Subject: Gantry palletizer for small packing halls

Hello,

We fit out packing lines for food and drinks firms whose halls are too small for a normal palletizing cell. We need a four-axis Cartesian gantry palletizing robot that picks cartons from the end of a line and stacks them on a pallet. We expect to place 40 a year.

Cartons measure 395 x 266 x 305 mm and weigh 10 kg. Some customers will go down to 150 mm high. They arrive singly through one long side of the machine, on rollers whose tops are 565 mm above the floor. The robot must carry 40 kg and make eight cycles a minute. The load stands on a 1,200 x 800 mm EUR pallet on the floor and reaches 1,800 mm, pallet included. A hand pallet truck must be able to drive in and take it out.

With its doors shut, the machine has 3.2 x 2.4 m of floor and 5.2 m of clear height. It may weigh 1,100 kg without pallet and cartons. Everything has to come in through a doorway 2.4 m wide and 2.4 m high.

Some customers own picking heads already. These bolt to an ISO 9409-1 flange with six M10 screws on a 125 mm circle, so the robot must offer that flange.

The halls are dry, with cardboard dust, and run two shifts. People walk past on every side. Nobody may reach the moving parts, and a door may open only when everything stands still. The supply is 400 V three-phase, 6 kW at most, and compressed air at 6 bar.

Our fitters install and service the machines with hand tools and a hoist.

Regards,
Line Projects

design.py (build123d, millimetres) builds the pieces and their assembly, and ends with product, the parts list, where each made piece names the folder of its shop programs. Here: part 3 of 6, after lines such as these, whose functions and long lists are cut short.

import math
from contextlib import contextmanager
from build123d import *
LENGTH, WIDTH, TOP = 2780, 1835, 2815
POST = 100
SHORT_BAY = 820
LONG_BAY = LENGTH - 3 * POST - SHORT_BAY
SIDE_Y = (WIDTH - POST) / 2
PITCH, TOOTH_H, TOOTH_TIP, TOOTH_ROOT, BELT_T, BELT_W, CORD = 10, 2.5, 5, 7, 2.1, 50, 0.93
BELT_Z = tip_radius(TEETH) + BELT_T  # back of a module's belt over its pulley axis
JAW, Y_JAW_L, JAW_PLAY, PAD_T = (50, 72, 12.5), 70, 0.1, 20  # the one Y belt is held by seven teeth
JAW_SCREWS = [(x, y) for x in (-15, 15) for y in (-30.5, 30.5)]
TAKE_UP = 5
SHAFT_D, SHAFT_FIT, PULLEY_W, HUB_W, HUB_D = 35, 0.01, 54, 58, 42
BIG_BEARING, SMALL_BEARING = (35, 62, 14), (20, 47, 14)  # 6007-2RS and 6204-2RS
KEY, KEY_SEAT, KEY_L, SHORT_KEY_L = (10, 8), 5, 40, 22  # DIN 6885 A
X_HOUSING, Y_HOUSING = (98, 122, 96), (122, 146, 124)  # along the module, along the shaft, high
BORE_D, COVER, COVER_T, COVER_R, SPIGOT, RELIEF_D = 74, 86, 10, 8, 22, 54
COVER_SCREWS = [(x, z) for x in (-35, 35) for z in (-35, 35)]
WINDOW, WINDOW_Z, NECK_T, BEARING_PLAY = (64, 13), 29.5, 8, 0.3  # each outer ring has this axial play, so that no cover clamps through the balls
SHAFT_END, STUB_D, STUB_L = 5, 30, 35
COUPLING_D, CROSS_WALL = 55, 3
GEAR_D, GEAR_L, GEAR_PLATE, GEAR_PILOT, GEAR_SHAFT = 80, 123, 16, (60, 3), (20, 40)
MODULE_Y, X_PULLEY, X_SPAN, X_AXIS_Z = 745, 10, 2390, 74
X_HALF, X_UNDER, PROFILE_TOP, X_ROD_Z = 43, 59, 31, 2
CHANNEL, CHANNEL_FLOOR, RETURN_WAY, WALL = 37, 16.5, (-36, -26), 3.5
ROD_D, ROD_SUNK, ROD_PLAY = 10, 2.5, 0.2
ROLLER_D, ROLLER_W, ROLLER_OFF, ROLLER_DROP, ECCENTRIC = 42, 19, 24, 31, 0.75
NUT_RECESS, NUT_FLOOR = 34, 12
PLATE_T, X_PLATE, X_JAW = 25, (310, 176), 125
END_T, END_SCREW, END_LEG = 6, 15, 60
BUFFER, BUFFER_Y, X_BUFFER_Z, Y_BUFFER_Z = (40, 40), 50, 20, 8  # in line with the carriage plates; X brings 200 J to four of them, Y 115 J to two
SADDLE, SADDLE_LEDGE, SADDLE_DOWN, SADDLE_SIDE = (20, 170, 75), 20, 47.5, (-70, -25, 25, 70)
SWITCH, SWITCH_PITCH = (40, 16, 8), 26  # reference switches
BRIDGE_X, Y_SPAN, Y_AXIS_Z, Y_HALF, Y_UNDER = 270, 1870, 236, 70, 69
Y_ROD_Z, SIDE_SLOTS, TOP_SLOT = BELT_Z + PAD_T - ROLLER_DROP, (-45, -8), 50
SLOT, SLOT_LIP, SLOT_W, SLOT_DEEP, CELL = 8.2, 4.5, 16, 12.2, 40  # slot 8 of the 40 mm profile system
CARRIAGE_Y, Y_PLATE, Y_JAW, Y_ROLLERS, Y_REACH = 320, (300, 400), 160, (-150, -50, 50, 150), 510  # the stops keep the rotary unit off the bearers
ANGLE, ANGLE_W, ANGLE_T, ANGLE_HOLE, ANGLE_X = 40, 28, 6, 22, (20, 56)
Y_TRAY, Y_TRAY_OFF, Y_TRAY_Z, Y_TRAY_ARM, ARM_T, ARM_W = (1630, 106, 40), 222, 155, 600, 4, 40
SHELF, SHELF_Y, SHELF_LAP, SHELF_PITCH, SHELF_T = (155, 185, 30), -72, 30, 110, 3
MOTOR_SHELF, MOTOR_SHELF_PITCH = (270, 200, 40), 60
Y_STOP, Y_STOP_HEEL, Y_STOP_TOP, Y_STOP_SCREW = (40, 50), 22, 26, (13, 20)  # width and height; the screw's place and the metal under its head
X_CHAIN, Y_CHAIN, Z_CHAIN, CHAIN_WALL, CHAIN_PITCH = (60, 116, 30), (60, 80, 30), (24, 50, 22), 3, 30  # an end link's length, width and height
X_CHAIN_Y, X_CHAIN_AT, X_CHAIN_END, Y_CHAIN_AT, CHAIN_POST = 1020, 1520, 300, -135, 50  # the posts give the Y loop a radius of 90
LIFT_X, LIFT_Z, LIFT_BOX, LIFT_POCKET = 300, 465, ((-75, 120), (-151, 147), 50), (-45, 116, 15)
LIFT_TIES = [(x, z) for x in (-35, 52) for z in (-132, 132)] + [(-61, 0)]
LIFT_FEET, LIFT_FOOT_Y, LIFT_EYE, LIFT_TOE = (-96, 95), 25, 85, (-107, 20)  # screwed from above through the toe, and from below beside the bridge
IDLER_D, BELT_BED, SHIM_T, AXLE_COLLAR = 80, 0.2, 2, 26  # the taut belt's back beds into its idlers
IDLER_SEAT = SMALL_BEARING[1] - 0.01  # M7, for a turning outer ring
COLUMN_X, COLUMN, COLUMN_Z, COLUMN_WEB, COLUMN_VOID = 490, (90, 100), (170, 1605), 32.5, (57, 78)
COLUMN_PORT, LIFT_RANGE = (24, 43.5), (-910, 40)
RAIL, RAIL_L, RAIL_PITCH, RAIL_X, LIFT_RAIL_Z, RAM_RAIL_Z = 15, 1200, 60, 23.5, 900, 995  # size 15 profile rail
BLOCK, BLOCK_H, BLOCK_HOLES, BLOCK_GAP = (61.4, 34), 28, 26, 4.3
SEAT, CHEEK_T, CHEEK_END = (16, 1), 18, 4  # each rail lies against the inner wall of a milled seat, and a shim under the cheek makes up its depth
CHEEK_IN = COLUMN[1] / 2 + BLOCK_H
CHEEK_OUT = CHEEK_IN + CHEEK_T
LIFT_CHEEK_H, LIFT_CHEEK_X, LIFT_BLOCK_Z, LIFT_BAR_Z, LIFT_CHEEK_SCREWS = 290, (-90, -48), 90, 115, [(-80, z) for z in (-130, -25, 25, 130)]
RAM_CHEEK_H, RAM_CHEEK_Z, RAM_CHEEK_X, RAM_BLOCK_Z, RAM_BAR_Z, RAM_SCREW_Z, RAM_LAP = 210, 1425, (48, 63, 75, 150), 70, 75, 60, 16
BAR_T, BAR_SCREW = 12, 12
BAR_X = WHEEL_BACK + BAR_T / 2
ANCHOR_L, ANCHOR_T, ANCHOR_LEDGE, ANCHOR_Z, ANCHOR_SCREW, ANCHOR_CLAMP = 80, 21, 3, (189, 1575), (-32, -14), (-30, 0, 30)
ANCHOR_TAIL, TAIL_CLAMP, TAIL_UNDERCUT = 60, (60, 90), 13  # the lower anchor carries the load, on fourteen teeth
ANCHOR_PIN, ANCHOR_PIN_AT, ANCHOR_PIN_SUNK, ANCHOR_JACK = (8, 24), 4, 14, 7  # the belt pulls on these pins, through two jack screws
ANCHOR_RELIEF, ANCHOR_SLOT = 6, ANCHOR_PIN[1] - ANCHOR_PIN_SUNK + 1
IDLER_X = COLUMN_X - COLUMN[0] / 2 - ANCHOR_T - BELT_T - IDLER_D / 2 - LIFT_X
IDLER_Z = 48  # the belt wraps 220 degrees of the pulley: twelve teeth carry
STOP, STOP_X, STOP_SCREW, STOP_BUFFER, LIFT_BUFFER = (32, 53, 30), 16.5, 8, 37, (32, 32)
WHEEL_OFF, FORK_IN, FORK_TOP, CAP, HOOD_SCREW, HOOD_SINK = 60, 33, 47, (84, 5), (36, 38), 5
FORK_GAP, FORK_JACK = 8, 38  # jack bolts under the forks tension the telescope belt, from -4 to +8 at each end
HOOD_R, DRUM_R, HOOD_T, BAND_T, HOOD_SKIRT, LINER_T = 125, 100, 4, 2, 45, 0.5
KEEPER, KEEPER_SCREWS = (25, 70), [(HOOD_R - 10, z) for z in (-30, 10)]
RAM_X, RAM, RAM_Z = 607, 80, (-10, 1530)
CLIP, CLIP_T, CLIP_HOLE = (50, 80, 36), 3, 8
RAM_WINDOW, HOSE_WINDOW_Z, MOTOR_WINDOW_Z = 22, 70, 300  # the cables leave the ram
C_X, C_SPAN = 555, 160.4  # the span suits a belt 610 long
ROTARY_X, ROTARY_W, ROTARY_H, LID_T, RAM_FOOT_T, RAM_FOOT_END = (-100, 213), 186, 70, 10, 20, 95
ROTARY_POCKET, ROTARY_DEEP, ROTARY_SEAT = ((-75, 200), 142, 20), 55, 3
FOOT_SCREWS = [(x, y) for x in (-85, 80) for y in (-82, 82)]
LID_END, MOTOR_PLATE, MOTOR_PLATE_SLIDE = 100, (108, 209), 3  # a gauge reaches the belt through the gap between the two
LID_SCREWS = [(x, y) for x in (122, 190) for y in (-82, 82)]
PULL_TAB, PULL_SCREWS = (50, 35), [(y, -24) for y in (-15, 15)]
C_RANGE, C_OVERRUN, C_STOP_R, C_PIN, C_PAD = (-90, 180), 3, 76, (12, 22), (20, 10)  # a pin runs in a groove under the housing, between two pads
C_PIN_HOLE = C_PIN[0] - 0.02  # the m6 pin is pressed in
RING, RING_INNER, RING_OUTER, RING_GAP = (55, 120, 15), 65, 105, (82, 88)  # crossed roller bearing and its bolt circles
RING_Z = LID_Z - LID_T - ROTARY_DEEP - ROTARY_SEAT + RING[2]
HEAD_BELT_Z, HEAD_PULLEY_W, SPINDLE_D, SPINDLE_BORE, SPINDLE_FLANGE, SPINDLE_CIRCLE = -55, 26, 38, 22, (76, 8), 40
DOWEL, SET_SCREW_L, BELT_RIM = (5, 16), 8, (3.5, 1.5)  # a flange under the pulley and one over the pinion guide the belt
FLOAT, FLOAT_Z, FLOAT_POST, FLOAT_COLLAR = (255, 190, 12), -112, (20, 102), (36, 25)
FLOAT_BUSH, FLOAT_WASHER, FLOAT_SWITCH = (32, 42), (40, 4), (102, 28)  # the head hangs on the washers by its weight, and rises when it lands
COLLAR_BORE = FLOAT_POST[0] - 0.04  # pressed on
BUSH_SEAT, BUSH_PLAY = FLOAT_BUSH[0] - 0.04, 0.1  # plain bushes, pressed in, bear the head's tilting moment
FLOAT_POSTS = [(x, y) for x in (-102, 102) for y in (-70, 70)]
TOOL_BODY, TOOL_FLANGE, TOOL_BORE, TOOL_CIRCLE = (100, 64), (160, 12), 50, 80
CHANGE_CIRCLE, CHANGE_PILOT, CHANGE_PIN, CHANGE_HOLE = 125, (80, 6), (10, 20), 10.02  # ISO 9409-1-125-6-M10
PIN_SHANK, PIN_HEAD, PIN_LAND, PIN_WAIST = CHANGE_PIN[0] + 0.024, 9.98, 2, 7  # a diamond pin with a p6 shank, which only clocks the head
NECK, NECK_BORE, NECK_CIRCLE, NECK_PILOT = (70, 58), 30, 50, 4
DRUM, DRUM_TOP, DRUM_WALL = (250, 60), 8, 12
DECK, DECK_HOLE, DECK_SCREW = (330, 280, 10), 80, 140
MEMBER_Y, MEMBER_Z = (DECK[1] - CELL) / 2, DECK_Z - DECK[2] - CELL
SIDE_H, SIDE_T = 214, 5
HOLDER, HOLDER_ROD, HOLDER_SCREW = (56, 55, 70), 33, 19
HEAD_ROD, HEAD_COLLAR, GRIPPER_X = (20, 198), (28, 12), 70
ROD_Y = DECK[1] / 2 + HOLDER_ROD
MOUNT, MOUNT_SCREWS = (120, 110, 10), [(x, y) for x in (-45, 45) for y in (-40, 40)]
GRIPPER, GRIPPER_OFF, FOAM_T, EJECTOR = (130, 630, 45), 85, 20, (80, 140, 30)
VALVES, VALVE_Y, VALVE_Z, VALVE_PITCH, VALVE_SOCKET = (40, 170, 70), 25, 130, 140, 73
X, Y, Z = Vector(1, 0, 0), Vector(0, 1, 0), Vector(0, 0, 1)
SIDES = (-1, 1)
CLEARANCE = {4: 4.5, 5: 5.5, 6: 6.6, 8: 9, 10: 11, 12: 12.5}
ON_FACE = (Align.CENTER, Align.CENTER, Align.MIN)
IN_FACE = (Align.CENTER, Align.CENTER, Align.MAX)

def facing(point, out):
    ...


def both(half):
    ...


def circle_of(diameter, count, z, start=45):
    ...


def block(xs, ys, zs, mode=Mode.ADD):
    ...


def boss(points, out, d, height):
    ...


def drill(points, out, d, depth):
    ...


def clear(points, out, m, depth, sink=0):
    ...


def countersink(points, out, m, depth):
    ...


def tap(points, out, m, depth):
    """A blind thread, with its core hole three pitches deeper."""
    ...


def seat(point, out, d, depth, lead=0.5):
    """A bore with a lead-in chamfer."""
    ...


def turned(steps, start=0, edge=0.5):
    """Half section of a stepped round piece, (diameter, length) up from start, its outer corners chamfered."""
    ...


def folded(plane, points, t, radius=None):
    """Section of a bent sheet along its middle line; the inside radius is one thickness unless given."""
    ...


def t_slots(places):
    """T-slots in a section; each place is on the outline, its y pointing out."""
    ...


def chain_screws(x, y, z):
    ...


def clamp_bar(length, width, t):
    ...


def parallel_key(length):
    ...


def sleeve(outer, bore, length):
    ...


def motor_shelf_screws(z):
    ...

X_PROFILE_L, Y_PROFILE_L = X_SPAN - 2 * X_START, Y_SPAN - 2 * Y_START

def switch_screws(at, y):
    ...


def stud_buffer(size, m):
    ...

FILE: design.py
def make_stop_pad():
    return stud_buffer(C_PAD, 5)


Y_STOP_AT = Y_REACH + Y_PLATE[1] / 2 + END_T + BUFFER[1]


def make_y_stop():
    """The buffer meets it on x = 0, and its heel butts on the strike plate; its screw only holds it down."""
    (width, height), length = Y_STOP, Y_PROFILE_L / 2 - Y_STOP_AT
    with BuildPart() as stop:
        with BuildSketch(Plane.XZ):
            Polygon((0, 0), (length, 0), (length, Y_STOP_HEEL), (Y_STOP_TOP, height), (0, height), align=None)
        extrude(amount=width / 2, both=True)
        clear([(Y_STOP_SCREW[0], 0, height)], Z, 8, height, height - Y_STOP_SCREW[1])
    return stop.part


def slot_nut(m):
    """Slot 8: z = 0 is the profile's face."""
    with BuildPart() as nut:
        with BuildSketch(Plane.YZ):
            with Locations((0, -SLOT_LIP)):
                Polygon((-6.75, 0), (-6.75, -4), (-4.35, -6.4), (4.35, -6.4), (6.75, -4), (6.75, 0), (3.9, 0), (3.9, 1.2), (-3.9, 1.2), (-3.9, 0), align=None)
        extrude(amount=11, both=True)
        drill([(0, 0, 0)], Z, m, SLOT_DEEP)
    return nut.part


def make_slot_nut():
    return slot_nut(8)


def make_switch_nut():
    return slot_nut(4)


def make_reference_switch():
    with BuildPart() as switch:
        block(both(SWITCH[0] / 2), (0, SWITCH[2]), both(SWITCH[1] / 2))
        fillet(switch.edges().filter_by(Axis.Y), 3)
        clear(switch_screws((0, 0), SWITCH[2]), Y, 4, SWITCH[2], 4.5)
    return switch.part


def roller_holes(points):
    drill([(x, y, PLATE_T) for x, y in points], Z, 12, PLATE_T)
    drill([(x, y, PLATE_T) for x, y in points], Z, NUT_RECESS, PLATE_T - NUT_FLOOR)


def take_up_slots(jaw):
    with BuildSketch() as slots:
        with Locations(*[(s * (jaw - TAKE_UP / 2), y) for s in SIDES for y in both(JAW_SCREWS[-1][1])]):
            SlotCenterToCenter(2 * JAW_SCREWS[-1][0] + TAKE_UP, 6.6)
    return slots.sketch


def end_screws(x):
    return [(x, y, PLATE_T / 2) for y in both(END_SCREW)]


X_ROLLERS = [(x, y) for x in both(X_JAW) for y in both(X_HALF - ROD_SUNK + ROLLER_OFF)]
Y_ROLLER_AT = [(x, y) for x in Y_ROLLERS for y in both(Y_HALF - ROD_SUNK + ROLLER_OFF)]
SADDLE_X = Y_HALF + SADDLE[0] / 2


def make_x_carriage():
    with BuildPart() as plate:
        Box(*X_PLATE, PLATE_T, align=ON_FACE)
        fillet(plate.edges().filter_by(Axis.Z), 3)
        roller_holes(X_ROLLERS)
        extrude(take_up_slots(X_JAW), amount=PLATE_T, dir=Z, mode=Mode.SUBTRACT)
        drill([(x, y, PLATE_T) for x in both(SADDLE_X) for y in both(SADDLE_DOWN)], Z, 8, PLATE_T)
        for s in SIDES:
            tap(end_screws(s * X_PLATE[0] / 2), X * s, 6, 14)
    return plate.part


END_TOP = PLATE_T + PAD_T
JACK_Z = PLATE_T + PAD_T / 2


def end_plate_holes(buffers):
    clear(end_screws(END_T), X, 6, END_T)
    drill([(END_T, 0, JACK_Z)], X, 6, END_T)
    drill([(END_T, y, z) for y, z in buffers], X, 8, END_T)


X_BUFFERS = [(y, X_BUFFER_Z) for y in both(BUFFER_Y)]
Y_BUFFERS = [(y, Y_BUFFER_Z) for y in both(BUFFER_Y)]


def make_x_end_plate():
    w, inner, low, ear = X_PLATE[1] / 2, X_HALF + 3.5, -END_LEG, X_BUFFER_Z + BUFFER[0] / 2
    with BuildPart() as plate:
        with BuildSketch(Plane.YZ):
            Polygon((0, 2), (inner, 2), (inner, low), (w - 20, low), (w, low + 20), (w, PLATE_T), (w - 20, ear), (25, ear), (20, END_TOP), (0, END_TOP), align=None)
            mirror(about=Plane.YZ)
        extrude(amount=END_T, dir=X)
        end_plate_holes(X_BUFFERS)
    return plate.part


def make_y_end_plate():
    w, (low, high) = BUFFER_Y + BUFFER[0] / 2, [Y_BUFFER_Z + z for z in both(BUFFER[0] / 2)]
    with BuildPart() as plate:
        with BuildSketch(Plane.YZ):
            Polygon((0, low), (w, low), (w, high), (35, high), (15, END_TOP), (0, END_TOP), align=None)
            mirror(about=Plane.YZ)
        extrude(amount=END_T, dir=X)
        end_plate_holes(Y_BUFFERS)
    return plate.part


SADDLE_Z = X_AXIS_Z + BELT_Z + PLATE_T
SADDLE_SLOT = Y_AXIS_Z + SIDE_SLOTS[0] - SADDLE_Z


def make_bridge_saddle():
    """The bridge's flank lies on x = 0."""
    t, length, height = SADDLE
    with BuildPart() as saddle:
        with BuildSketch(Plane.XZ):
            ledge = Y_AXIS_Z - Y_UNDER - SADDLE_Z
            Polygon((-SADDLE_LEDGE, 0), (t, 0), (t, height), (0, height), (0, ledge), (-SADDLE_LEDGE, ledge), align=None)
        extrude(amount=length / 2, both=True)
        clear([(t / 2, y, height) for y in both(SADDLE_DOWN)], Z, 8, height, 30)
        clear([(t, y, SADDLE_SLOT) for y in SADDLE_SIDE], X, 8, t)
    return saddle.part


def make_shaft_coupling():
    with BuildPart() as coupling:
        revolve(turned([(COUPLING_D, 24), (COUPLING_D - 10, 12), (COUPLING_D, 24)], -30, 1), Axis.Z)
        drill([(0, 0, 30)], Z, STUB_D, 60)
        block((0, COUPLING_D), both(1), both(30), Mode.SUBTRACT)
        drill([(20, COUPLING_D / 2, z) for z in both(18)], Y, 10, 18)  # the heads of its clamp screws
    return coupling.part


CROSS_L = 2 * (MODULE_Y - X_HOUSING[1] / 2 - STUB_L - 1)


def make_cross_shaft():
    with BuildPart() as shaft:
        with BuildSketch():
            Circle(STUB_D / 2)
            Circle(STUB_D / 2 - CROSS_WALL, mode=Mode.SUBTRACT)
        extrude(amount=CROSS_L / 2, both=True)
    return shaft.part


def make_corner_bracket():
    """Die-cast bracket 40 x 40: it stands on z = 0, its back on x = 0."""
    with BuildPart() as bracket:
        with BuildSketch(Plane.XZ):
            Polygon((0, 0), (ANGLE, 0), (ANGLE, ANGLE_T), (ANGLE_T, ANGLE), (0, ANGLE), align=None)
        extrude(amount=ANGLE_W / 2, both=True)
        block((ANGLE_T, ANGLE), both(ANGLE_W / 2 - 3), (ANGLE_T, ANGLE), Mode.SUBTRACT)
        clear([(ANGLE_HOLE, 0, ANGLE_T)], Z, 8, ANGLE_T)
        clear([(ANGLE_T, 0, ANGLE_HOLE)], X, 8, ANGLE_T)
    return bracket.part


ARM_DROP = Y_AXIS_Z + SIDE_SLOTS[0] - Y_TRAY_Z


def arm_screws(z):
    return [(0, y + Y_HALF - Y_TRAY_OFF, z) for y in both(Y_TRAY[1] / 2 - 14)]


def make_tray_arm():
    """Its screw into the bridge's flank is at the origin."""
    t, reach = ARM_T, Y_TRAY_OFF - Y_HALF + Y_TRAY[1] / 2
    with BuildPart() as arm:
        extrude(folded(Plane.YZ, [(-t / 2, 14), (-t / 2, -ARM_DROP - t / 2), (-reach, -ARM_DROP - t / 2)], t), amount=ARM_W / 2, both=True)
        clear([(0, 0, 0)], Y, 8, t)
        clear(arm_screws(-ARM_DROP), Z, 6, t)
    return arm.part


def make_motor_shelf():
    """Hangs under the bridge's drive housing and takes the moving end of the X chain."""
    length, width, drop = MOTOR_SHELF
    t, step, edge = SHELF_T, Y_HOUSING[1] / 2 - 10, MOTOR_SHELF_PITCH / 2 + 15
    with BuildPart() as shelf:
        line = [(-25, -t / 2), (step, -t / 2), (step, -drop), (step + length, -drop)]
        extrude(folded(Plane.YZ.offset(edge), line, t), amount=width, dir=-X)
        clear(motor_shelf_screws(0), Z, 6, t)
        clear([(Y_SPAN / 2 - X_CHAIN_Y, X_CHAIN_END + y, t / 2 - drop) for y in both(CHAIN_PITCH / 2)], Z, 6, t)
    return shelf.part


def shelf_screws(z):
    return [(-SHELF_Y + x, SHELF_LAP / 2 - Y_PLATE[0] / 2, z) for x in both(SHELF_PITCH / 2)]


Y_CHAIN_END = (SHELF[1] / 2 - SHELF_Y - Y_CHAIN[0] / 2, -Y_TRAY_OFF)


def make_carriage_shelf():
    length, width, lip = SHELF
    t, start = SHELF_T, SHELF_LAP - Y_PLATE[0] / 2
    with BuildPart() as shelf:
        extrude(folded(Plane.YZ.offset(-SHELF_Y), [(start, -t / 2), (start - length, -t / 2), (start - length, lip)], t), amount=width / 2, both=True)
        fillet(shelf.edges().filter_by(Axis.Y).group_by(Axis.Z)[-1], 12)
        clear(shelf_screws(0) + chain_screws(*Y_CHAIN_END, 0), Z, 6, t)
    return shelf.part


# Y carriage: x along the bridge toward its idler, y toward the column
LIFT_OFF = LIFT_X - BRIDGE_X


def lift_foot_screws(k, z):
    return [(x, LIFT_OFF + LIFT_FEET[k], z) for x in both(LIFT_FOOT_Y)]


def make_y_carriage():
    with BuildPart() as plate:
        Box(Y_PLATE[1], Y_PLATE[0], PLATE_T, align=ON_FACE)
        fillet(plate.edges().filter_by(Axis.Z), 5)
        roller_holes(Y_ROLLER_AT)
        extrude(take_up_slots(Y_JAW), amount=PLATE_T, dir=Z, mode=Mode.SUBTRACT)
        drill(lift_foot_screws(0, PLATE_T), Z, 8, PLATE_T)
        clear(lift_foot_screws(1, PLATE_T), Z, 8, PLATE_T)
        drill([(LIFT_BOX[2] + ANGLE_HOLE, y, PLATE_T) for y in ANGLE_X], Z, 8, PLATE_T)
        drill(shelf_screws(PLATE_T), Z, 6, PLATE_T)
        for s in SIDES:
            tap(end_screws(s * Y_PLATE[1] / 2), X * s, 6, 14)
    return plate.part


CLIP_SCREWS = [(12, y) for y in both(20)]
LIFT_CLIP_X = 78  # the chain rises plumb to the hood


def lift_housing(s):
    """One half of the omega drive's housing, on side s of y = 0; the drive pulley's axis is y."""
    xs, zs, half = LIFT_BOX
    back, high, corner = LIFT_POCKET
    face, inside, out = s * half, s * HUB_W / 2, Y * s
    with BuildPart() as housing:
        toe, instep = LIFT_TOE[0], zs[0] + LIFT_TOE[1]
        with BuildSketch(Plane.XZ) as outline:
            Polygon((toe, zs[0]), (xs[1], zs[0]), (xs[1], zs[1]), (xs[0], zs[1]), (xs[0], instep), (toe, instep), align=None)
            fillet(outline.vertices().sort_by_distance((xs[0], instep))[0], 11)
        extrude(amount=half, dir=out)
        with BuildSketch(Plane.XZ):
            with Locations((back, 0)):
                RectangleRounded(2 * xs[1], 2 * high, corner, align=(Align.MIN, Align.CENTER))
        extrude(amount=HUB_W / 2, dir=out, mode=Mode.SUBTRACT)
        seat((0, inside, 0), -out, BIG_BEARING[1], BIG_BEARING[2] + BEARING_PLAY)
        drill([(0, face, 0)], out, RELIEF_D, half)
        drill([(IDLER_X, face, z) for z in both(IDLER_Z)], out, SMALL_BEARING[0], half)
        tap([(COLUMN_X - LIFT_X + x, face, z) for x, z in LIFT_CHEEK_SCREWS if abs(z) > high], out, 8, 16)
        drill([(COLUMN_X - LIFT_X + x, face, z) for x, z in LIFT_CHEEK_SCREWS if abs(z) < high], out, 8, half - HUB_W / 2)
        clear([(LIFT_FEET[0], s * LIFT_FOOT_Y, zs[0])], -Z, 8, LIFT_TOE[1])
        tap([(LIFT_FEET[1], s * LIFT_FOOT_Y, zs[0])], -Z, 8, 18)
        tap([(LIFT_CLIP_X - x, y, zs[1]) for x, y in CLIP_SCREWS if y * s > 0], Z, 8, 16)
        if s < 0:
            drill([(0, face, 0)], out, LIFT_EYE, 4)
            clear([(x, face, z) for x, z in LIFT_TIES], out, 8, half, 9)
            tap([(x - LIFT_OFF, face, zs[0] + ANGLE_HOLE) for x in ANGLE_X], out, 8, 16)
        else:
            seat((0, face, 0), out, GEAR_PILOT[0], GEAR_PILOT[1] + 0.5)
            tap([(x, 0, z) for x, z in LIFT_TIES], -out, 8, 22)
            drill([(x, face, z) for x, z in COVER_SCREWS], out, 6, half - HUB_W / 2)
    return housing.part


def make_lift_housing_front():
    return lift_housing(-1)


def make_lift_housing_back():
    return lift_housing(1)


def make_lift_idler():
    _, outer, width = SMALL_BEARING
    with BuildPart() as idler:
        revolve(turned([(IDLER_D + 2 * BELT_BED, PULLEY_W)], -PULLEY_W / 2, 1), Axis.Z)
        drill([(0, 0, PULLEY_W / 2)], Z, outer - 6, PULLEY_W)
        for s in SIDES:
            seat((0, 0, s * PULLEY_W / 2), Z * s, IDLER_SEAT, width)
    return idler.part


def make_idler_axle():
    d, collar = SMALL_BEARING[0], PULLEY_W - 2 * SMALL_BEARING[2]
    half = COLUMN[1] / 2
    with BuildPart() as axle:
        revolve(turned([(d - 0.01, half - collar / 2), (AXLE_COLLAR, collar), (d - 0.01, half - collar / 2)], -half), Axis.Z)
        for s in SIDES:
            tap([(0, 0, s * half)], Z * s, 8, 18)
    return axle.part


def make_idler_shim():  # DIN 988 20 x 28 x 2
    with BuildPart() as shim:
        Cylinder(13.5, SHIM_T, align=ON_FACE)
        Hole(10.05)
    return shim.part


def make_wheel_spacer():
    return sleeve(AXLE_COLLAR, 20.1, FORK_IN - PULLEY_W / 2)


def make_axle_cap():
    with BuildPart() as cap:
        revolve(turned([CAP], 0, 1), Axis.Z)
        drill([(0, 0, CAP[1])], Z, 34, 1)
        clear([(0, 0, CAP[1])], Z, 8, CAP[1])
    return cap.part


# Column and ram: x and y from the column's middle, heights from the frame's top
RAIL_HOLES = [(k - (RAIL_L // RAIL_PITCH - 1) / 2) * RAIL_PITCH for k in range(RAIL_L // RAIL_PITCH)]
RAILS = ((-RAIL_X, LIFT_RAIL_Z), (RAIL_X, RAM_RAIL_Z))
BUFFER_TIPS = (  # x, height of the buffer's tip, the way it points
    (-STOP_X, LIFT_Z - LIFT_CHEEK_H / 2 - LIFT_RANGE[1], 1), (-STOP_X, LIFT_Z + LIFT_CHEEK_H / 2 - LIFT_RANGE[0], -1), (STOP_X, RAM_CHEEK_Z - RAM_CHEEK_H / 2 + LIFT_RANGE[0], 1))
STOPS = [(x, s, tip, way) for s in (1, -1) for x, tip, way in BUFFER_TIPS]  # in pairs, one for each cheek
COLUMN_PORTS = [(x, y) for x in both(COLUMN_PORT[0]) for y in both(COLUMN_PORT[1])]


def stop_height(tip, way):
    return tip - way * (LIFT_BUFFER[1] + STOP[2] / 2)


def column_section():
    with BuildSketch() as section:
        RectangleRounded(*COLUMN, 1.5)
        with Locations(*[(x, 0) for x in both(COLUMN_WEB + 10)]):
            RectangleRounded(20, 2 * CHANNEL, 1, mode=Mode.SUBTRACT)
        RectangleRounded(*COLUMN_VOID, 1, mode=Mode.SUBTRACT)
        with Locations(*[(0, y) for y in both(COLUMN[1] / 2)]):
            Rectangle(6, 8, mode=Mode.SUBTRACT)
    return section.sketch


def make_column_profile():
    half, wall = COLUMN[1] / 2, (COLUMN[1] - COLUMN_VOID[1]) / 2
    with BuildPart() as column:
        with BuildSketch(Plane.XY.offset(COLUMN_Z[0])):
            add(column_section())
        extrude(amount=COLUMN_Z[1] - COLUMN_Z[0])
        for s in SIDES:
            with BuildSketch(Plane.XZ.offset(-s * half)):
                with Locations(*[(x + math.copysign(SEAT[0] - RAIL, x) / 2, z) for x, z in RAILS]):
                    SlotCenterToCenter(RAIL_L, SEAT[0], rotation=90)
            extrude(amount=SEAT[1], dir=Y * -s, mode=Mode.SUBTRACT)
            drill([(x, s * half, z + u) for x, z in RAILS for u in RAIL_HOLES], Y * s, 4, wall)
            tap([(x, y, COLUMN_Z[s > 0]) for x, y in COLUMN_PORTS], Z * s, 6, 28)
        for x, s, tip, way in STOPS:
            drill([(x + u, s * half, stop_height(tip, way)) for u in both(STOP_SCREW)], Y * s, 6, wall)
        for s, z in zip(SIDES, ANCHOR_Z):
            tap([(-COLUMN[0] / 2, y, z + s * u) for y in both(COLUMN_PORT[1]) for u in ANCHOR_SCREW], -X, 6, 14)
            drill([(-COLUMN[0] / 2, y, z + s * ANCHOR_PIN_AT) for y in both(COLUMN_PORT[1])], -X, ANCHOR_PIN[0], ANCHOR_PIN_SUNK + 1)
    return column.part


def rail_section(play):
    w, waist = RAIL / 2 + play, RAIL / 2 - 2 + play
    with BuildSketch() as section:
        Polygon((0, 0), (w, 0), (w, 6.5), (waist, 8.5), (waist, 10), (w, 12), (w, RAIL - 1 + play), (w - 1, RAIL + play), (0, RAIL + play), align=None)
        mirror(about=Plane.YZ)
    return section.sketch


def make_profile_rail():
    with BuildPart() as rail:
        extrude(rail_section(0), amount=RAIL_L / 2, both=True)
        drill([(0, RAIL, z) for z in RAIL_HOLES], Y, 4.5, RAIL)
        drill([(0, RAIL, z) for z in RAIL_HOLES], Y, 7.5, 5.3)
    return rail.part


BLOCK_SCREWS = [(x, z) for x in both(BLOCK_HOLES / 2) for z in both(BLOCK_HOLES / 2)]


def make_guide_block():
    length, width = BLOCK
    with BuildPart() as runner:
        block(both(width / 2), (BLOCK_GAP, BLOCK_H), both(20))
        block(both(width / 2 - 0.5), (BLOCK_GAP, BLOCK_H - 1), both(length / 2))  # end caps with wipers
        extrude(rail_section(0.05), amount=length, both=True, mode=Mode.SUBTRACT)
        drill([(x, BLOCK_H, z) for x, z in BLOCK_SCREWS], Y, 4, 5.5)
    return runner.part


def make_cheek_shim():
    """Picked in steps of 0.02 to the gap that is measured between its block and the cheek."""
    with BuildPart() as shim:
        block(both(BLOCK[1] / 2), (BLOCK_H, BLOCK_H + SEAT[1]), both(20))
        clear([(x, BLOCK_H + SEAT[1], z) for x, z in BLOCK_SCREWS], Y, 4, SEAT[1])
    return shim.part


def block_screws(x, step):
    return [(x + u, CHEEK_OUT, z + v) for z in both(step) for u, v in BLOCK_SCREWS]


def bar_screws(x, step):
    return [(x, CHEEK_OUT, z + u) for z in both(step) for u in both(BAR_SCREW)]

def make_lift_cheek():
    (back, step), half = LIFT_CHEEK_X, COLUMN[1] / 2
    with BuildPart() as cheek:
        with BuildSketch():
            Polygon((back, half), (step, half), (step, CHEEK_IN), (-CHEEK_END, CHEEK_IN), (-CHEEK_END, CHEEK_OUT), (back, CHEEK_OUT), align=None)
        extrude(amount=LIFT_CHEEK_H / 2, both=True)
        clear(block_screws(-RAIL_X, LIFT_BLOCK_Z), Y, 4, CHEEK_T, 7.5)
        clear(bar_screws(-BAR_X, LIFT_BAR_Z), Y, 6, CHEEK_OUT - half, 7)
        clear([(x, CHEEK_OUT, z) for x, z in LIFT_CHEEK_SCREWS], Y, 8, CHEEK_OUT - half, 9)
    return cheek.part


RAM_OFF = RAM_X - COLUMN_X
RAM_SCREWS = [(RAM_OFF + x, z) for x in both(CELL / 2) for z in both(RAM_SCREW_Z)]


def make_ram_cheek():
    (web, notch, step, end), half, lap = RAM_CHEEK_X, COLUMN[1] / 2, RAM / 2 + RAM_LAP
    with BuildPart() as cheek:
        with BuildSketch():
            Polygon((CHEEK_END, CHEEK_IN), (web, CHEEK_IN), (web, half), (notch, half), (notch, RAM / 2), (end, RAM / 2), (end, lap), (step, lap), (step, CHEEK_OUT), (CHEEK_END, CHEEK_OUT), align=None)
        extrude(amount=RAM_CHEEK_H / 2, both=True)
        clear(block_screws(RAIL_X, RAM_BLOCK_Z), Y, 4, CHEEK_T, 7.5)
        clear(bar_screws(BAR_X, RAM_BAR_Z), Y, 6, CHEEK_OUT - half, 7)
        clear([(x, lap, z) for x, z in RAM_SCREWS], Y, 8, RAM_LAP, 7)
    return cheek.part


def make_clamp_bar():
    with BuildPart() as bar:
        Box(JAW[0], COLUMN[1], BAR_T, align=ON_FACE)
        clear([(x, y, BAR_T) for x, y in JAW_SCREWS], Z, 5, BAR_T)
        for s in SIDES:
            tap([(x, s * COLUMN[1] / 2, BAR_T / 2) for x in both(BAR_SCREW)], Y * s, 6, 13)
    return bar.part


def anchor_screws(z):
    return [(x, y, z) for x in ANCHOR_SCREW for y in both(COLUMN_PORT[1])]


def anchor_clamp_screws(z, tail):
    return [(x, y, z) for x in ANCHOR_CLAMP + TAIL_CLAMP * bool(tail) for y in both(JAW_SCREWS[-1][1])]


def anchor_jacks(x):
    return [(x, y, ANCHOR_JACK - ANCHOR_T) for y in both(COLUMN_PORT[1])]


def belt_anchor(tail):
    """Its x points to the column's end, past which its tail reaches."""
    half = (ANCHOR_L + PITCH - TOOTH_ROOT) / 2
    with BuildPart() as anchor:
        with Locations((tail / 2, 0, 0)):
            add(clamp_bar(ANCHOR_L + tail, COLUMN[1], ANCHOR_T))
        for s in SIDES:  # flat under the screws' heads
            block((-half, half + tail), (s * JAW[1] / 2, s * COLUMN[1]), (-ANCHOR_LEDGE, 0), Mode.SUBTRACT)
        block(both(half), both(BELT_W / 2 + 1), (-ANCHOR_T, ANCHOR_RELIEF - ANCHOR_T), Mode.SUBTRACT)  # the telescope belt passes
        if tail:  # room for the wheel, and for the jack screws' heads
            block((half, half + tail), both(COLUMN[1]), (-ANCHOR_T, TAIL_UNDERCUT - ANCHOR_T), Mode.SUBTRACT)
        drill(anchor_clamp_screws(0, tail), Z, 5, ANCHOR_T)
        with BuildSketch():
            with Locations(*anchor_screws(0)):
                SlotCenterToCenter(TAKE_UP, 6.6)
        extrude(amount=-ANCHOR_T, mode=Mode.SUBTRACT)
        with BuildSketch(Plane.XY.offset(-ANCHOR_T)):  # blind, so that the pins are shut in
            with Locations(*[(ANCHOR_PIN_AT, y) for y in both(COLUMN_PORT[1])]):
                SlotCenterToCenter(TAKE_UP, ANCHOR_PIN[0] + 0.4)
        extrude(amount=ANCHOR_SLOT, mode=Mode.SUBTRACT)
        drill(anchor_jacks(half), X, 6, half - ANCHOR_PIN_AT)
        clear(anchor_jacks(half), X, 6, 16)
    return anchor.part


def make_belt_anchor():
    return belt_anchor(0)


def make_long_belt_anchor():
    return belt_anchor(ANCHOR_TAIL)


def anchor_pad(tail):
    with BuildPart() as pad:
        block((-ANCHOR_L / 2, ANCHOR_L / 2 + tail), both(JAW[1] / 2), (0, BAR_T))
        clear(anchor_clamp_screws(BAR_T, tail), Z, 5, BAR_T)
    return pad.part


def make_anchor_pad():
    return anchor_pad(0)


def make_long_anchor_pad():
    return anchor_pad(ANCHOR_TAIL)


def make_anchor_pin():
    with BuildPart() as pin:
        revolve(turned([(ANCHOR_PIN[0] + 0.015, ANCHOR_PIN[1])]), Axis.Z)  # m6
    return pin.part


def make_stop_block():
    with BuildPart() as stop:
        block(both(STOP[0] / 2), (0, STOP[1]), both(STOP[2] / 2))
        clear([(x, STOP[1], 0) for x in both(STOP_SCREW)], Y, 6, STOP[1], STOP[1] - 40)
        tap([(0, STOP_BUFFER, STOP[2] / 2)], Z, 6, 8)
    return stop.part


def hood_screws(y):
    return [(x, y, HOOD_SCREW[1]) for x in both(HOOD_SCREW[0])]


def fork_jacks(z):
    return [(x, COLUMN_PORT[1], z) for x in both(FORK_JACK)]


def make_wheel_fork():
    half = COLUMN[1] / 2
    with BuildPart() as fork:
        block(both(COLUMN[0] / 2), (FORK_IN, half), (FORK_GAP - WHEEL_OFF, FORK_TOP))
        tap(fork_jacks(FORK_GAP - WHEEL_OFF), -Z, 6, 18)
        drill([(0, half, 0)], Y, SMALL_BEARING[0], half)
        clear(hood_screws(half), Y, 4, half, HOOD_SINK)
        clear([(x, COLUMN_PORT[1], FORK_TOP) for x in both(COLUMN_PORT[0])], Z, 6, FORK_TOP + WHEEL_OFF)
    return fork.part


def make_hood_cheek():
    with BuildPart() as cheek:
        with BuildSketch(Plane.XZ):
            with BuildLine():
                Polyline((-HOOD_R, 0), (-HOOD_R, -HOOD_SKIRT), (HOOD_R, -HOOD_SKIRT), (HOOD_R, 0))
                ThreePointArc((HOOD_R, 0), (0, HOOD_R), (-HOOD_R, 0))
            make_face()
            with Locations((0, -HOOD_SKIRT)):  # slips over the axle
                SlotCenterToCenter(2 * HOOD_SKIRT, AXLE_COLLAR + 2, rotation=90, mode=Mode.SUBTRACT)
        extrude(amount=HOOD_T, dir=Y)
        drill(hood_screws(0) + [(s * x, 0, z) for s in SIDES for x, z in KEEPER_SCREWS], -Y, 4, HOOD_T)
    return cheek.part


def hood_strip(inside, t, width):
    r = inside + t / 2
    with BuildPart() as band:
        with BuildSketch(Plane.XZ):
            with BuildLine():
                Line((-r, -HOOD_SKIRT), (-r, 0))
                ThreePointArc((-r, 0), (0, r), (r, 0))
                Line((r, 0), (r, -HOOD_SKIRT))
            trace(line_width=t)
        extrude(amount=width / 2, both=True)
    return band.part


def make_hood_band():
    """The Z chain glides over it from the carriage to the ram; the cables lie still in the chain."""
    return hood_strip(DRUM_R - BAND_T, BAND_T, 2 * (FORK_IN - HOOD_T))


def make_hood_liner():
    return hood_strip(DRUM_R, LINER_T, Z_CHAIN[1])


def make_chain_keeper():
    """Closes the hood's channel over the chain."""
    (flange, height), t = KEEPER, BAND_T
    x, y = HOOD_R + 1.5 * t, FORK_IN + t / 2
    with BuildPart() as keeper:
        extrude(folded(Plane.XY.offset(-HOOD_SKIRT), [(x - flange, -y), (x, -y), (x, y), (x - flange, y)], t), amount=height, dir=Z)
        clear([(u, FORK_IN + t, z) for u, z in KEEPER_SCREWS], Y, 4, 2 * (FORK_IN + t))
    return keeper.part


def make_cable_clip():
    """Its upright's back lies on x = -13.5."""
    foot, width, height = CLIP
    t = CLIP_T
    with BuildPart() as clip:
        extrude(folded(Plane.XZ, [(foot - 25, t / 2), (-12, t / 2), (-12, height)], t), amount=width / 2, both=True)
        clear([(x, y, t) for x, y in CLIP_SCREWS], Z, 8, t)
        clear([(0, y, height - Z_CHAIN[0] / 2) for y in both(CLIP_HOLE)], X, 6, 20)
    return clip.part


def cells(count):
    return [(k - (count - 1) / 2) * CELL for k in range(count)]


def system_section(across, high):
    """A profile of the 40 mm system, so many cells across and high."""
    w, h = across * CELL / 2, high * CELL / 2
    with BuildSketch() as section:
        RectangleRounded(2 * w, 2 * h, 3)
        t_slots([Location((u, s * h), 90 - 90 * s) for s in SIDES for u in cells(across)] + [Location((s * w, v), -90 * s) for s in SIDES for v in cells(high)])
        RectangleRounded(2 * w - 8, 16, 2, mode=Mode.SUBTRACT)
        if across > 1:
            RectangleRounded(16, 2 * h - 8, 2, mode=Mode.SUBTRACT)
            Circle(20, mode=Mode.SUBTRACT)
        with Locations(*[(u, v) for u in both(w - 6.2) for v in both(h - 6.2)]):
            RectangleRounded(6, 6, 1, mode=Mode.SUBTRACT)
        with Locations(*[(u, v) for u in cells(across) for v in cells(high)]):
            Circle(3.4, mode=Mode.SUBTRACT)
    return section.sketch


RAM_PORTS = [(x, y) for x in cells(2) for y in cells(2)]


def make_ram_profile():
    with BuildPart() as ram:
        with BuildSketch(Plane.XY.offset(RAM_Z[0])):
            add(system_section(2, 2))
        extrude(amount=RAM_Z[1] - RAM_Z[0])
        drill([(x, y, RAM_Z[0]) for x, y in RAM_PORTS], -Z, 8, 24)
        drill([(x, y, RAM_Z[1]) for x, y in RAM_PORTS if x > 0], Z, 8, 24)
        drill([(-RAM / 2, 0, HOSE_WINDOW_Z)], -X, RAM_WINDOW, RAM / 2)
        drill([(0, RAM / 2, MOTOR_WINDOW_Z)], Y, RAM_WINDOW, RAM / 2)
    return ram.part


# Rotary unit and head: x and y from the C axis
def make_ram_foot():
    with BuildPart() as foot:
        block((ROTARY_X[0], RAM_FOOT_END), both(ROTARY_W / 2), (0, RAM_FOOT_T))
        fillet(foot.edges().filter_by(Axis.Z), 6)
        clear([(RAM_X - C_X + x, y, 0) for x, y in RAM_PORTS], -Z, 8, RAM_FOOT_T, 9)
        clear([(x, y, 0) for x, y in FOOT_SCREWS], -Z, 8, RAM_FOOT_T)
        drill([(0, 0, 0)], -Z, SPINDLE_BORE, RAM_FOOT_T)
    return foot.part


def lid_part(xs):
    with BuildPart() as plate:
        block(xs, both(ROTARY_W / 2), (-LID_T, 0))
        fillet(plate.edges().filter_by(Axis.Z), 6)
    return plate.part


def make_rotary_lid():
    with BuildPart() as lid:
        add(lid_part((ROTARY_X[0], LID_END)))
        clear([(x, y, 0) for x, y in FOOT_SCREWS], Z, 8, LID_T)
        drill([(0, 0, 0)], Z, SPINDLE_BORE, LID_T)
    return lid.part


def make_motor_plate():
    """It slides on its own screws to tension the head belt."""
    with BuildPart() as plate:
        add(lid_part(MOTOR_PLATE))
        with BuildSketch():
            with Locations(*LID_SCREWS):
                SlotCenterToCenter(2 * MOTOR_PLATE_SLIDE, CLEARANCE[8])
        extrude(amount=-LID_T, mode=Mode.SUBTRACT)
        seat((C_SPAN, 0, 0), Z, GEAR_PILOT[0], LID_T)
        drill([(C_SPAN + x, y, 0) for x, y in COVER_SCREWS], Z, 6, LID_T)
        tap([(MOTOR_PLATE[1], 0, -LID_T / 2)], X, 6, 14)
    return plate.part


def make_pull_tab():
    width, height = PULL_TAB
    with BuildPart() as tab:
        block((0, END_T), both(width / 2), (-height, 5))
        fillet(tab.edges().filter_by(Axis.X), 5)
        clear([(0, y, z) for y, z in [*PULL_SCREWS, (0, -LID_T / 2)]], -X, 6, END_T)
    return tab.part


C_GROOVE = C_RANGE[1] - C_RANGE[0] + 2 * (C_OVERRUN + 2 * math.degrees(math.asin((C_PIN[0] + C_PAD[0]) / 4 / C_STOP_R)))


def stop_pads(z):
    return [circle_of(2 * C_STOP_R, 1, z, 180 + turn)[0] for turn in both(C_GROOVE / 2)]


def stop_pin(z):
    return circle_of(2 * C_STOP_R, 1, z, 180 - sum(C_RANGE) / 2)


def make_rotary_housing():
    xs, width, corner = ROTARY_POCKET
    with BuildPart() as housing:
        block(ROTARY_X, both(ROTARY_W / 2), (-ROTARY_H, 0))
        fillet(housing.edges().filter_by(Axis.Z), 6)
        with BuildSketch():
            with Locations((sum(xs) / 2, 0)):
                RectangleRounded(xs[1] - xs[0], width, corner)
        extrude(amount=-ROTARY_DEEP, mode=Mode.SUBTRACT)
        seat((0, 0, -ROTARY_DEEP), Z, RING[1], ROTARY_SEAT)
        drill([(0, 0, 0)], Z, RING_GAP[1], ROTARY_H)
        drill(circle_of(RING_OUTER, 8, -ROTARY_DEEP, 0), Z, 5, ROTARY_H)
        tap([(x, y, 0) for x, y in FOOT_SCREWS + LID_SCREWS], Z, 8, 18)
        drill([(ROTARY_X[1], y, z + LID_T) for y, z in PULL_SCREWS], X, 6, ROTARY_X[1] - xs[1])
        with BuildSketch(Plane.XY.offset(-ROTARY_H)):
            with BuildLine():
                middle = CenterArc((0, 0), C_STOP_R, 180 - C_GROOVE / 2, C_GROOVE)
            SlotArc(middle, C_PAD[0] + 1)
        extrude(amount=C_PAD[1], mode=Mode.SUBTRACT)
        drill(stop_pads(-ROTARY_DEEP), Z, 5, ROTARY_H)
    return housing.part


def make_slewing_ring_outer():
    with BuildPart() as ring:
        revolve(turned([(RING[1] - 0.01, RING[2])], -RING[2]), Axis.Z)
        drill([(0, 0, 0)], Z, RING_GAP[1], RING[2])
        drill([(0, 0, -4.45)], Z, RING_GAP[1] + 4.1, 6.1)
        drill(circle_of(RING_OUTER, 8, 0, 0), Z, 5.5, RING[2])
        drill(circle_of(RING_OUTER, 8, 0, 0), Z, 9.5, 5.4)
    return ring.part


def make_slewing_ring_inner():
    with BuildPart() as ring:
        revolve(turned([(RING_GAP[0], 4.5), (RING_GAP[1] + 4, 6), (RING_GAP[0], 4.5)], -RING[2]), Axis.Z)
        drill([(0, 0, 0)], Z, RING[0], RING[2])
        drill(circle_of(RING_INNER, 8, 0, 0), Z, 5, RING[2])
    return ring.part


SPINDLE_KEY_Z = HEAD_BELT_Z - RING_Z


def make_spindle():
    """Its flange lies on z = 0, on the bearing's inner ring."""
    below, shoulder = RING_Z - FLOAT_Z, SPINDLE_KEY_Z - HEAD_PULLEY_W / 2
    with BuildPart() as spindle:
        revolve(turned([(RING[0] - 0.01, below), SPINDLE_FLANGE, (SPINDLE_D + 8, shoulder - SPINDLE_FLANGE[1]), (SPINDLE_D, HEAD_PULLEY_W)], -below), Axis.Z)
        drill([(0, 0, -below)], -Z, SPINDLE_BORE, below + shoulder + HEAD_PULLEY_W)
        with Locations((SPINDLE_D / 2 - KEY_SEAT, 0, SPINDLE_KEY_Z)):
            add(parallel_key(SHORT_KEY_L), mode=Mode.SUBTRACT)
        clear(circle_of(RING_INNER, 8, 0, 0), -Z, 5, SPINDLE_FLANGE[1])
        tap(circle_of(SPINDLE_CIRCLE, 4, -below), -Z, 6, 15)
        drill([(SPINDLE_CIRCLE / 2, 0, -below)], -Z, DOWEL[0], DOWEL[1] / 2 + 2)
    return spindle.part


def float_plate():
    with BuildPart() as plate:
        Box(*FLOAT, align=IN_FACE)
        fillet(plate.edges().filter_by(Axis.Z), 12)
    return plate.part


def make_upper_plate():
    t = FLOAT[2]
    with BuildPart() as plate:
        add(float_plate())
        drill([(0, 0, 0)], Z, SPINDLE_BORE, t)
        clear(circle_of(SPINDLE_CIRCLE, 4, 0), Z, 6, t)
        drill([(0, -SPINDLE_CIRCLE / 2, 0)], Z, DOWEL[0] + 0.1, t)
        countersink([(x, y, 0) for x, y in FLOAT_POSTS], Z, 8, t)
        drill(stop_pin(0), Z, C_PIN_HOLE, t)
    return plate.part


def dowels(circle, z):
    return circle_of(circle, 2, z, 0)


def make_lower_plate():
    t = FLOAT[2]
    with BuildPart() as plate:
        add(float_plate())
        drill([(0, 0, 0)], Z, TOOL_BORE, t)
        clear(circle_of(TOOL_CIRCLE, 4, 0), Z, 8, t)
        drill(dowels(TOOL_CIRCLE, 0), Z, DOWEL[0] + 0.1, t)
        for x, y in FLOAT_POSTS:
            seat((x, y, 0), Z, BUSH_SEAT, t)
        drill([(FLOAT_SWITCH[0], FLOAT_SWITCH[1] + y, 0) for y in both(SWITCH_PITCH / 2)], Z, 4, t)
    return plate.part


def make_plate_post():
    with BuildPart() as post:
        revolve(turned([FLOAT_POST], 0, 1), Axis.Z)
        drill([(0, 0, 0)], -Z, 8, 20)
        drill([(0, 0, FLOAT_POST[1])], Z, 8, 20)
    return post.part


def make_post_collar():
    return sleeve(FLOAT_COLLAR[0], COLLAR_BORE, FLOAT_COLLAR[1])


def make_float_bush():
    return sleeve(FLOAT_BUSH[0], FLOAT_POST[0] + BUSH_PLAY, FLOAT_BUSH[1])


def make_stop_washer():
    with BuildPart() as washer:
        Cylinder(FLOAT_WASHER[0] / 2, FLOAT_WASHER[1], align=IN_FACE)
        clear([(0, 0, 0)], Z, 8, FLOAT_WASHER[1])
    return washer.part


def change_bolts(z):
    return circle_of(CHANGE_CIRCLE, 6, z, 30)


def make_tool_flange():
    height = TOOL_BODY[1] + TOOL_FLANGE[1]
    with BuildPart() as flange:
        revolve(turned([TOOL_FLANGE, TOOL_BODY], -height, 1), Axis.Z)
        drill([(0, 0, 0)], Z, TOOL_BORE, height)
        seat((0, 0, -height), -Z, *CHANGE_PILOT)
        tap(circle_of(TOOL_CIRCLE, 4, 0), Z, 8, 16)
        drill(dowels(TOOL_CIRCLE, 0), Z, DOWEL[0], DOWEL[1] / 2 + 2)
        drill(change_bolts(-height), -Z, 10, TOOL_FLANGE[1])
        drill([(CHANGE_CIRCLE / 2, 0, -height)], -Z, CHANGE_HOLE, TOOL_FLANGE[1])
    return flange.part


def make_head_neck():
    height = NECK[1] + TOOL_FLANGE[1]
    with BuildPart() as neck:
        revolve(turned([NECK, TOOL_FLANGE, (CHANGE_PILOT[0] - 0.04, NECK_PILOT)], -height, 1), Axis.Z)
        drill([(0, 0, NECK_PILOT)], Z, NECK_BORE, height + NECK_PILOT)
        clear(change_bolts(0), Z, 10, TOOL_FLANGE[1])
        drill([(CHANGE_CIRCLE / 2, 0, 0)], Z, CHANGE_PIN[0], TOOL_FLANGE[1])
        drill(dowels(NECK_CIRCLE, -height), -Z, DOWEL[0], DOWEL[1] / 2 + 2)
        tap(circle_of(NECK_CIRCLE, 4, -height), -Z, 8, 19)
    return neck.part


def make_head_drum():
    d, height = DRUM
    with BuildPart() as drum:
        revolve(turned([DRUM], -height, 2), Axis.Z)
        drill([(0, 0, -height)], -Z, d - 2 * DRUM_WALL, height - DRUM_TOP)  # room for the hoses' slack
        drill([(0, 0, 0)], Z, NECK_BORE, DRUM_TOP)
        clear(circle_of(NECK_CIRCLE, 4, 0), Z, 8, DRUM_TOP)
        drill(dowels(NECK_CIRCLE, 0), Z, DOWEL[0] + 0.1, DRUM_TOP)
        tap(circle_of(d - DRUM_WALL, 4, -height), -Z, 6, 13)
        drill(dowels(d - DRUM_WALL, -height), -Z, DOWEL[0], DOWEL[1] / 2 + 2)
    return drum.part


DECK_SCREWS = [(x, y) for x in both(DECK_SCREW) for y in both(MEMBER_Y)]


def make_head_deck():
    with BuildPart() as deck:
        Box(*DECK, align=IN_FACE)
        drill([(0, 0, 0)], Z, DECK_HOLE, DECK[2])
        clear(circle_of(DRUM[0] - DRUM_WALL, 4, 0), Z, 6, DECK[2])
        drill(dowels(DRUM[0] - DRUM_WALL, 0), Z, DOWEL[0] + 0.1, DECK[2])
        clear([(x, y, 0) for x, y in DECK_SCREWS], Z, 8, DECK[2])
    return deck.part


def make_head_member():
    with BuildPart() as member:
        with BuildSketch(Plane.YZ):
            add(system_section(1, 2))
        extrude(amount=DECK[0] / 2, both=True)
        for s in SIDES:
            drill([(s * DECK[0] / 2, 0, z) for z in cells(2)], X * s, 8, 20)
    return member.part


def member_screws(x):
    return [(x, y, z) for y in both(MEMBER_Y) for z in cells(2)]


def valve_screws(x):
    return [(x, VALVE_Y + y, VALVE_Z) for y in both(VALVE_PITCH / 2)]


def make_head_side():
    with BuildPart() as side:
        block((0, SIDE_T), both(DECK[1] / 2), (-CELL, SIDE_H - CELL))
        fillet(side.edges().filter_by(Axis.X), 10)
        clear(member_screws(SIDE_T), X, 8, SIDE_T)
        clear(valve_screws(SIDE_T), X, 5, SIDE_T)
        drill([(SIDE_T, 0, 0)], X, 40, SIDE_T)  # for the hoses
    return side.part


def make_valve_island():
    deep, width, height = VALVES
    with BuildPart() as island:
        block((0, deep), both(width / 2), both(height / 2))
        for k in range(-2, 3):
            y = k * 24
            block((deep / 2, deep + 12), (y - 10.5, y + 10.5), (-25, 20))
            block((deep / 2, deep + 32), (y - 10.5, y + 10.5), (-85, -25))
            boss([(deep + 12, y, -85)], -Z, 14, 16)  # push-in fitting
        boss([(deep / 2, y, -height / 2) for y in both(VALVE_SOCKET)], -Z, 12, 14)  # M12 sockets: the controller's cable and the touch-down switch
        drill([(0, y, 0) for y in both(VALVE_PITCH / 2)], -X, 5, 14)
    return island.part


HOLDER_SCREWS = [(-HOLDER_SCREW, CELL / 2), (HOLDER_SCREW, -CELL / 2)]


def make_rod_holder():
    width, deep, height = HOLDER
    with BuildPart() as holder:
        block(both(width / 2), (0, deep), both(height / 2))
        drill([(0, HOLDER_ROD, height / 2)], Z, HEAD_ROD[0], height)
        clear([(x, deep, z) for x, z in HOLDER_SCREWS], Y, 8, deep, 25)
        drill([(0, deep, 0)], Y, 8, deep - HOLDER_ROD)
    return holder.part


def make_gripper_rod():
    with BuildPart() as rod:
        revolve(turned([(HEAD_ROD[0] - 0.04, HEAD_ROD[1]), HEAD_COLLAR], -HEAD_ROD[1], 1), Axis.Z)
        tap([(0, 0, -HEAD_ROD[1])], -Z, 10, 18)
    return rod.part


def make_gripper_mount():
    with BuildPart() as mount:
        Box(*MOUNT, align=ON_FACE)
        fillet(mount.edges().filter_by(Axis.Z), 6)
        countersink([(0, 0, 0)], -Z, 10, MOUNT[2])
        clear([(x, y, 0) for x, y in MOUNT_SCREWS], -Z, 6, MOUNT[2])
    return mount.part


GRIPPER_SCREWS = [(x, y + v - GRIPPER_OFF) for v in both(ROD_Y) for x, y in MOUNT_SCREWS]
SUCTION_HOLES = [(x, y) for x in (-36, 0, 36) for y in range(-270, 271, 54)]
EJECTOR_Y, GRIPPER_CAP, SENSE_PORT = 225, 5, (12, 180, 46)


def make_area_gripper():
    """Its top lies on z = 0. The ejector draws the chamber empty."""
    width, length, height = GRIPPER
    with BuildPart() as gripper:
        with BuildSketch(Plane.XZ):
            with Locations((0, -height / 2)):
                RectangleRounded(width, height, 3)
            with Locations(*[(x, -height / 2) for x in both(width / 2)], *[(x, 0) for x in both(22)]):
                Rectangle(7, 7, mode=Mode.SUBTRACT)
            with Locations((0, -height / 2 - 3.5)):
                Rectangle(width - 14, height - 15, mode=Mode.SUBTRACT)
        extrude(amount=length / 2 - GRIPPER_CAP, both=True)
        for s in SIDES:
            block(both(width / 2), (s * (length / 2 - GRIPPER_CAP), s * length / 2), (-height, 0))  # end caps
        block(both(EJECTOR[0] / 2), (EJECTOR_Y - EJECTOR[1] / 2, EJECTOR_Y + EJECTOR[1] / 2), (0, EJECTOR[2]))
        chamfer(gripper.edges().filter_by(Axis.Y).group_by(Axis.Z)[-1], 8)
        drill([(0, EJECTOR_Y + EJECTOR[1] / 2, EJECTOR[2] / 2)], Y, 8, EJECTOR[1])  # nozzle and exhaust
        drill([(0, EJECTOR_Y, EJECTOR[2] / 2)], Z, 12, EJECTOR[2])
        boss([(0, EJECTOR_Y + 40, EJECTOR[2])], Z, 40, 20)  # vacuum gauge
        boss([SENSE_PORT], -Z, 12, SENSE_PORT[2] - EJECTOR[2])  # push-in fitting for the hose to the vacuum switch
        drill([SENSE_PORT], Z, 4, SENSE_PORT[2] + height / 2)
        drill([(x, y, -height) for x, y in SUCTION_HOLES], -Z, 6, 5)
        drill([(x, y, 0) for x, y in GRIPPER_SCREWS], Z, 6, 11)
    return gripper.part


def make_gripper_foam():
    with BuildPart() as foam:
        Box(GRIPPER[0] - 6, GRIPPER[1] - 2 * GRIPPER_CAP, FOAM_T, align=IN_FACE)
        drill([(x, y, 0) for x, y in SUCTION_HOLES], Z, 24, FOAM_T)
    return foam.part


# Standard parts: a screw bears on z = 0 and points to -z. All screws on the axes and the head go in with medium thread locker.
HEX_KEY = {4: 3, 5: 4, 6: 5, 8: 6, 10: 8}
CAP_HEAD = {4: 7, 5: 8.5, 6: 10, 8: 13, 10: 16}
SPANNER = {5: (8, 3.5, 4.7), 6: (10, 4, 5.2), 8: (13, 5.3, 6.8), 10: (16, 6.4, 8.4), 12: (18, 7.5, 10.8), 16: (24, 10, 14.8)}  # across flats, head, nut


def hexagon(across, z):
    with BuildSketch(Plane.XY.offset(z)) as sketch:
        RegularPolygon(across / 2, 6, major_radius=False)
    return sketch.sketch


def make_cap_screw(m, length):
    with BuildPart() as screw:
        Cylinder(m / 2, length, align=IN_FACE)
        Cylinder(CAP_HEAD[m] / 2, m, align=ON_FACE)
        extrude(hexagon(HEX_KEY[m], m), amount=0.55 * m, dir=-Z, mode=Mode.SUBTRACT)
    return screw.part


def make_button_screw(m, length):
    with BuildPart() as screw:
        Cylinder(m / 2, length, align=IN_FACE)
        Cone(0.875 * m, 0.5 * m, 0.55 * m, align=ON_FACE)
        extrude(hexagon(HEX_KEY[m] - 1, 0.55 * m), amount=0.35 * m, dir=-Z, mode=Mode.SUBTRACT)
    return screw.part


def make_countersunk_screw(m, length):
    with BuildPart() as screw:
        Cylinder(m / 2, length, align=IN_FACE)
        Cone(m / 2, 1.12 * m, 0.62 * m, align=IN_FACE)
        extrude(hexagon(HEX_KEY[m - 2], 0), amount=0.4 * m, dir=-Z, mode=Mode.SUBTRACT)
    return screw.part


def make_set_screw(m, length):
    with BuildPart() as screw:
        revolve(turned([(m, length)], -length), Axis.Z)
        extrude(hexagon(m / 2, 0), amount=0.5 * m, dir=-Z, mode=Mode.SUBTRACT)
    return screw.part


def make_hex_bolt(m, length):
    with BuildPart() as bolt:
        Cylinder(m / 2, length, align=IN_FACE)
        extrude(hexagon(SPANNER[m][0], 0), amount=SPANNER[m][1], dir=Z)
    return bolt.part


def make_nut(m):
    with BuildPart() as nut:
        extrude(hexagon(SPANNER[m][0], 0), amount=SPANNER[m][2], dir=Z)
        Hole(m / 2)
    return nut.part


def make_pane_screw():
    with BuildPart() as screw:
        Cylinder(2.4, 9.2, align=IN_FACE)
        with Locations((0, 0, -9.2)):
            Cone(0.5, 2.4, 3.8, align=IN_FACE)
        Cylinder(4.55, 2.3, align=ON_FACE)
        with Locations((0, 0, 2.3)):
            Cone(4.55, 3.05, 1.7, align=ON_FACE)
    return screw.part


def dowel_pin(size):
    with BuildPart() as pin:
        revolve(turned([size], 0, size[0] / 10), Axis.Z)
    return pin.part


def make_dowel():
    return dowel_pin(DOWEL)


def make_flange_pin():
    """Its head is relieved along x, toward the flange's pilot."""
    d, half = CHANGE_PIN[0], CHANGE_PIN[1] / 2
    with BuildPart() as pin:
        revolve(turned([(PIN_SHANK, half), (PIN_HEAD, half)], 0, d / 10), Axis.Z)
        with BuildSketch(Plane.XY.offset(half)):
            Polygon((PIN_LAND / 2, -PIN_HEAD / 2), (d, -d), (d, d), (PIN_LAND / 2, PIN_HEAD / 2), (PIN_WAIST / 2, 0), align=None)
            mirror(about=Plane.YZ)
        extrude(amount=half, dir=Z, mode=Mode.SUBTRACT)
    return pin.part


def make_stop_pin():
    return dowel_pin(C_PIN)


# The build, step by step: where each copy goes, what carries it, and the way it comes in
PLACES, BODIES, JOINS, JOINTS, COUPLES, ENDS, ORDER, GROUPS = {}, {"frame": []}, [], [], [], [], [], []
STATIONS, STEPS = [(Location(), "frame")], [ORDER]


def spot(point):
    return [round(v, 3) for v in (STATIONS[-1][0] * Location(Vector(point))).position]


def heading(way):
    return [round(a - b, 3) for a, b in zip(spot(way), spot((0, 0, 0)))]


def step(names, *moves):
    if len(moves) > 1:
        return {"put": names, "path": [heading(move) for move in moves]}
    return {"put": names, "from": heading(moves[0].normalized()), "travel": round(moves[0].length)} if moves else {"put": names}


@contextmanager
def station(place=Location(), body=None):
    STATIONS.append((STATIONS[-1][0] * place, body or STATIONS[-1][1]))
    yield
    STATIONS.pop()


@contextmanager
def group(name, *moves):
    """Built aside, then brought in along the moves, which lead from its place outward."""
    GROUPS.append(name)
    name = f"{name} {GROUPS.count(name)}"
    STEPS.append([])
    yield
    steps = STEPS.pop()
    STEPS[-1] += [{"group": name, "steps": steps}, step(["@" + name], *moves)]


def copy(piece, place, body=None):
    PLACES.setdefault(piece, []).append(STATIONS[-1][0] * place)
    name = f"{piece}-{len(PLACES[piece])}"
    BODIES.setdefault(body or STATIONS[-1][1], []).append(name)
    return name


def put_all(piece, places, *moves, body=None):
    names = [copy(piece, place, body) for place in places]
    STEPS[-1].append(step(names, *moves))
    return list(names)


def put(piece, place, *moves, body=None):
    return put_all(piece, [place], *moves, body=body)[0]


def put_unit(parts, *moves):
    """The parts of one bought unit, each (piece, place, body)."""
    names = [copy(*part) for part in parts]
    STEPS[-1].append(step(names, *moves))
    return names


def put_belt(piece, place):
    name = copy(piece, place)
    STEPS[-1].append({"put": [name], "in_place": "threaded"})
    return name


def screws(kind, m, length, points, out, *further):
    return put_all(f"{kind} M{m}x{length}", [facing(p, out) for p in points], out * (length + 2), *further)


def nuts(m, points, out, travel=20, *further):
    put_all(f"Nut M{m}", [facing(p, out) for p in points], out * travel, *further)


def join(how, name, *others):
    JOINS.extend([name, other, how] for other in others)


def rivet_nuts(host, points, out, travel=12):
    join("crimp", host, *put_all("Rivet nut", [facing(p, out) for p in points], out * travel))


def hinge(body, point, axis, **more):
    JOINTS.append({"name": body, "type": "hinge", "on": STATIONS[-1][1], "moves": body, "at": spot(point), "axis": heading(axis), **more})


def slide(name, on, body, point, axis, travel, **more):
    JOINTS.append({"name": name, "type": "slide", "on": on, "moves": body, "at": spot(point), "axis": heading(axis), "range": travel, **more})


def couple(follows, drive, between, ratio=None, **more):
    COUPLES.append({"follows": follows, "drive": drive, "between": between, **({"ratio": ratio} if ratio else {}), **more})


def frame_at(origin, x_dir, z_dir):
    return Location(Plane(origin=Vector(origin), x_dir=x_dir, z_dir=z_dir))


def turn(degrees):
    return Rot(0, 0, degrees)


# Openings of the frame: x along the rail, y inward
SHORT_X, LONG_X = POST + SHORT_BAY / 2, LENGTH - POST - LONG_BAY / 2
NEAR_SHORT, NEAR_LONG, FAR_END = Pos(SHORT_X, -SIDE_Y), Pos(LONG_X, -SIDE_Y), Pos(LENGTH - POST / 2, 0) * turn(90)
FAR_LONG, FAR_SHORT, INFEED_END = Pos(LONG_X, SIDE_Y) * turn(180), Pos(SHORT_X, SIDE_Y) * turn(180), Pos(POST / 2, 0) * turn(270)
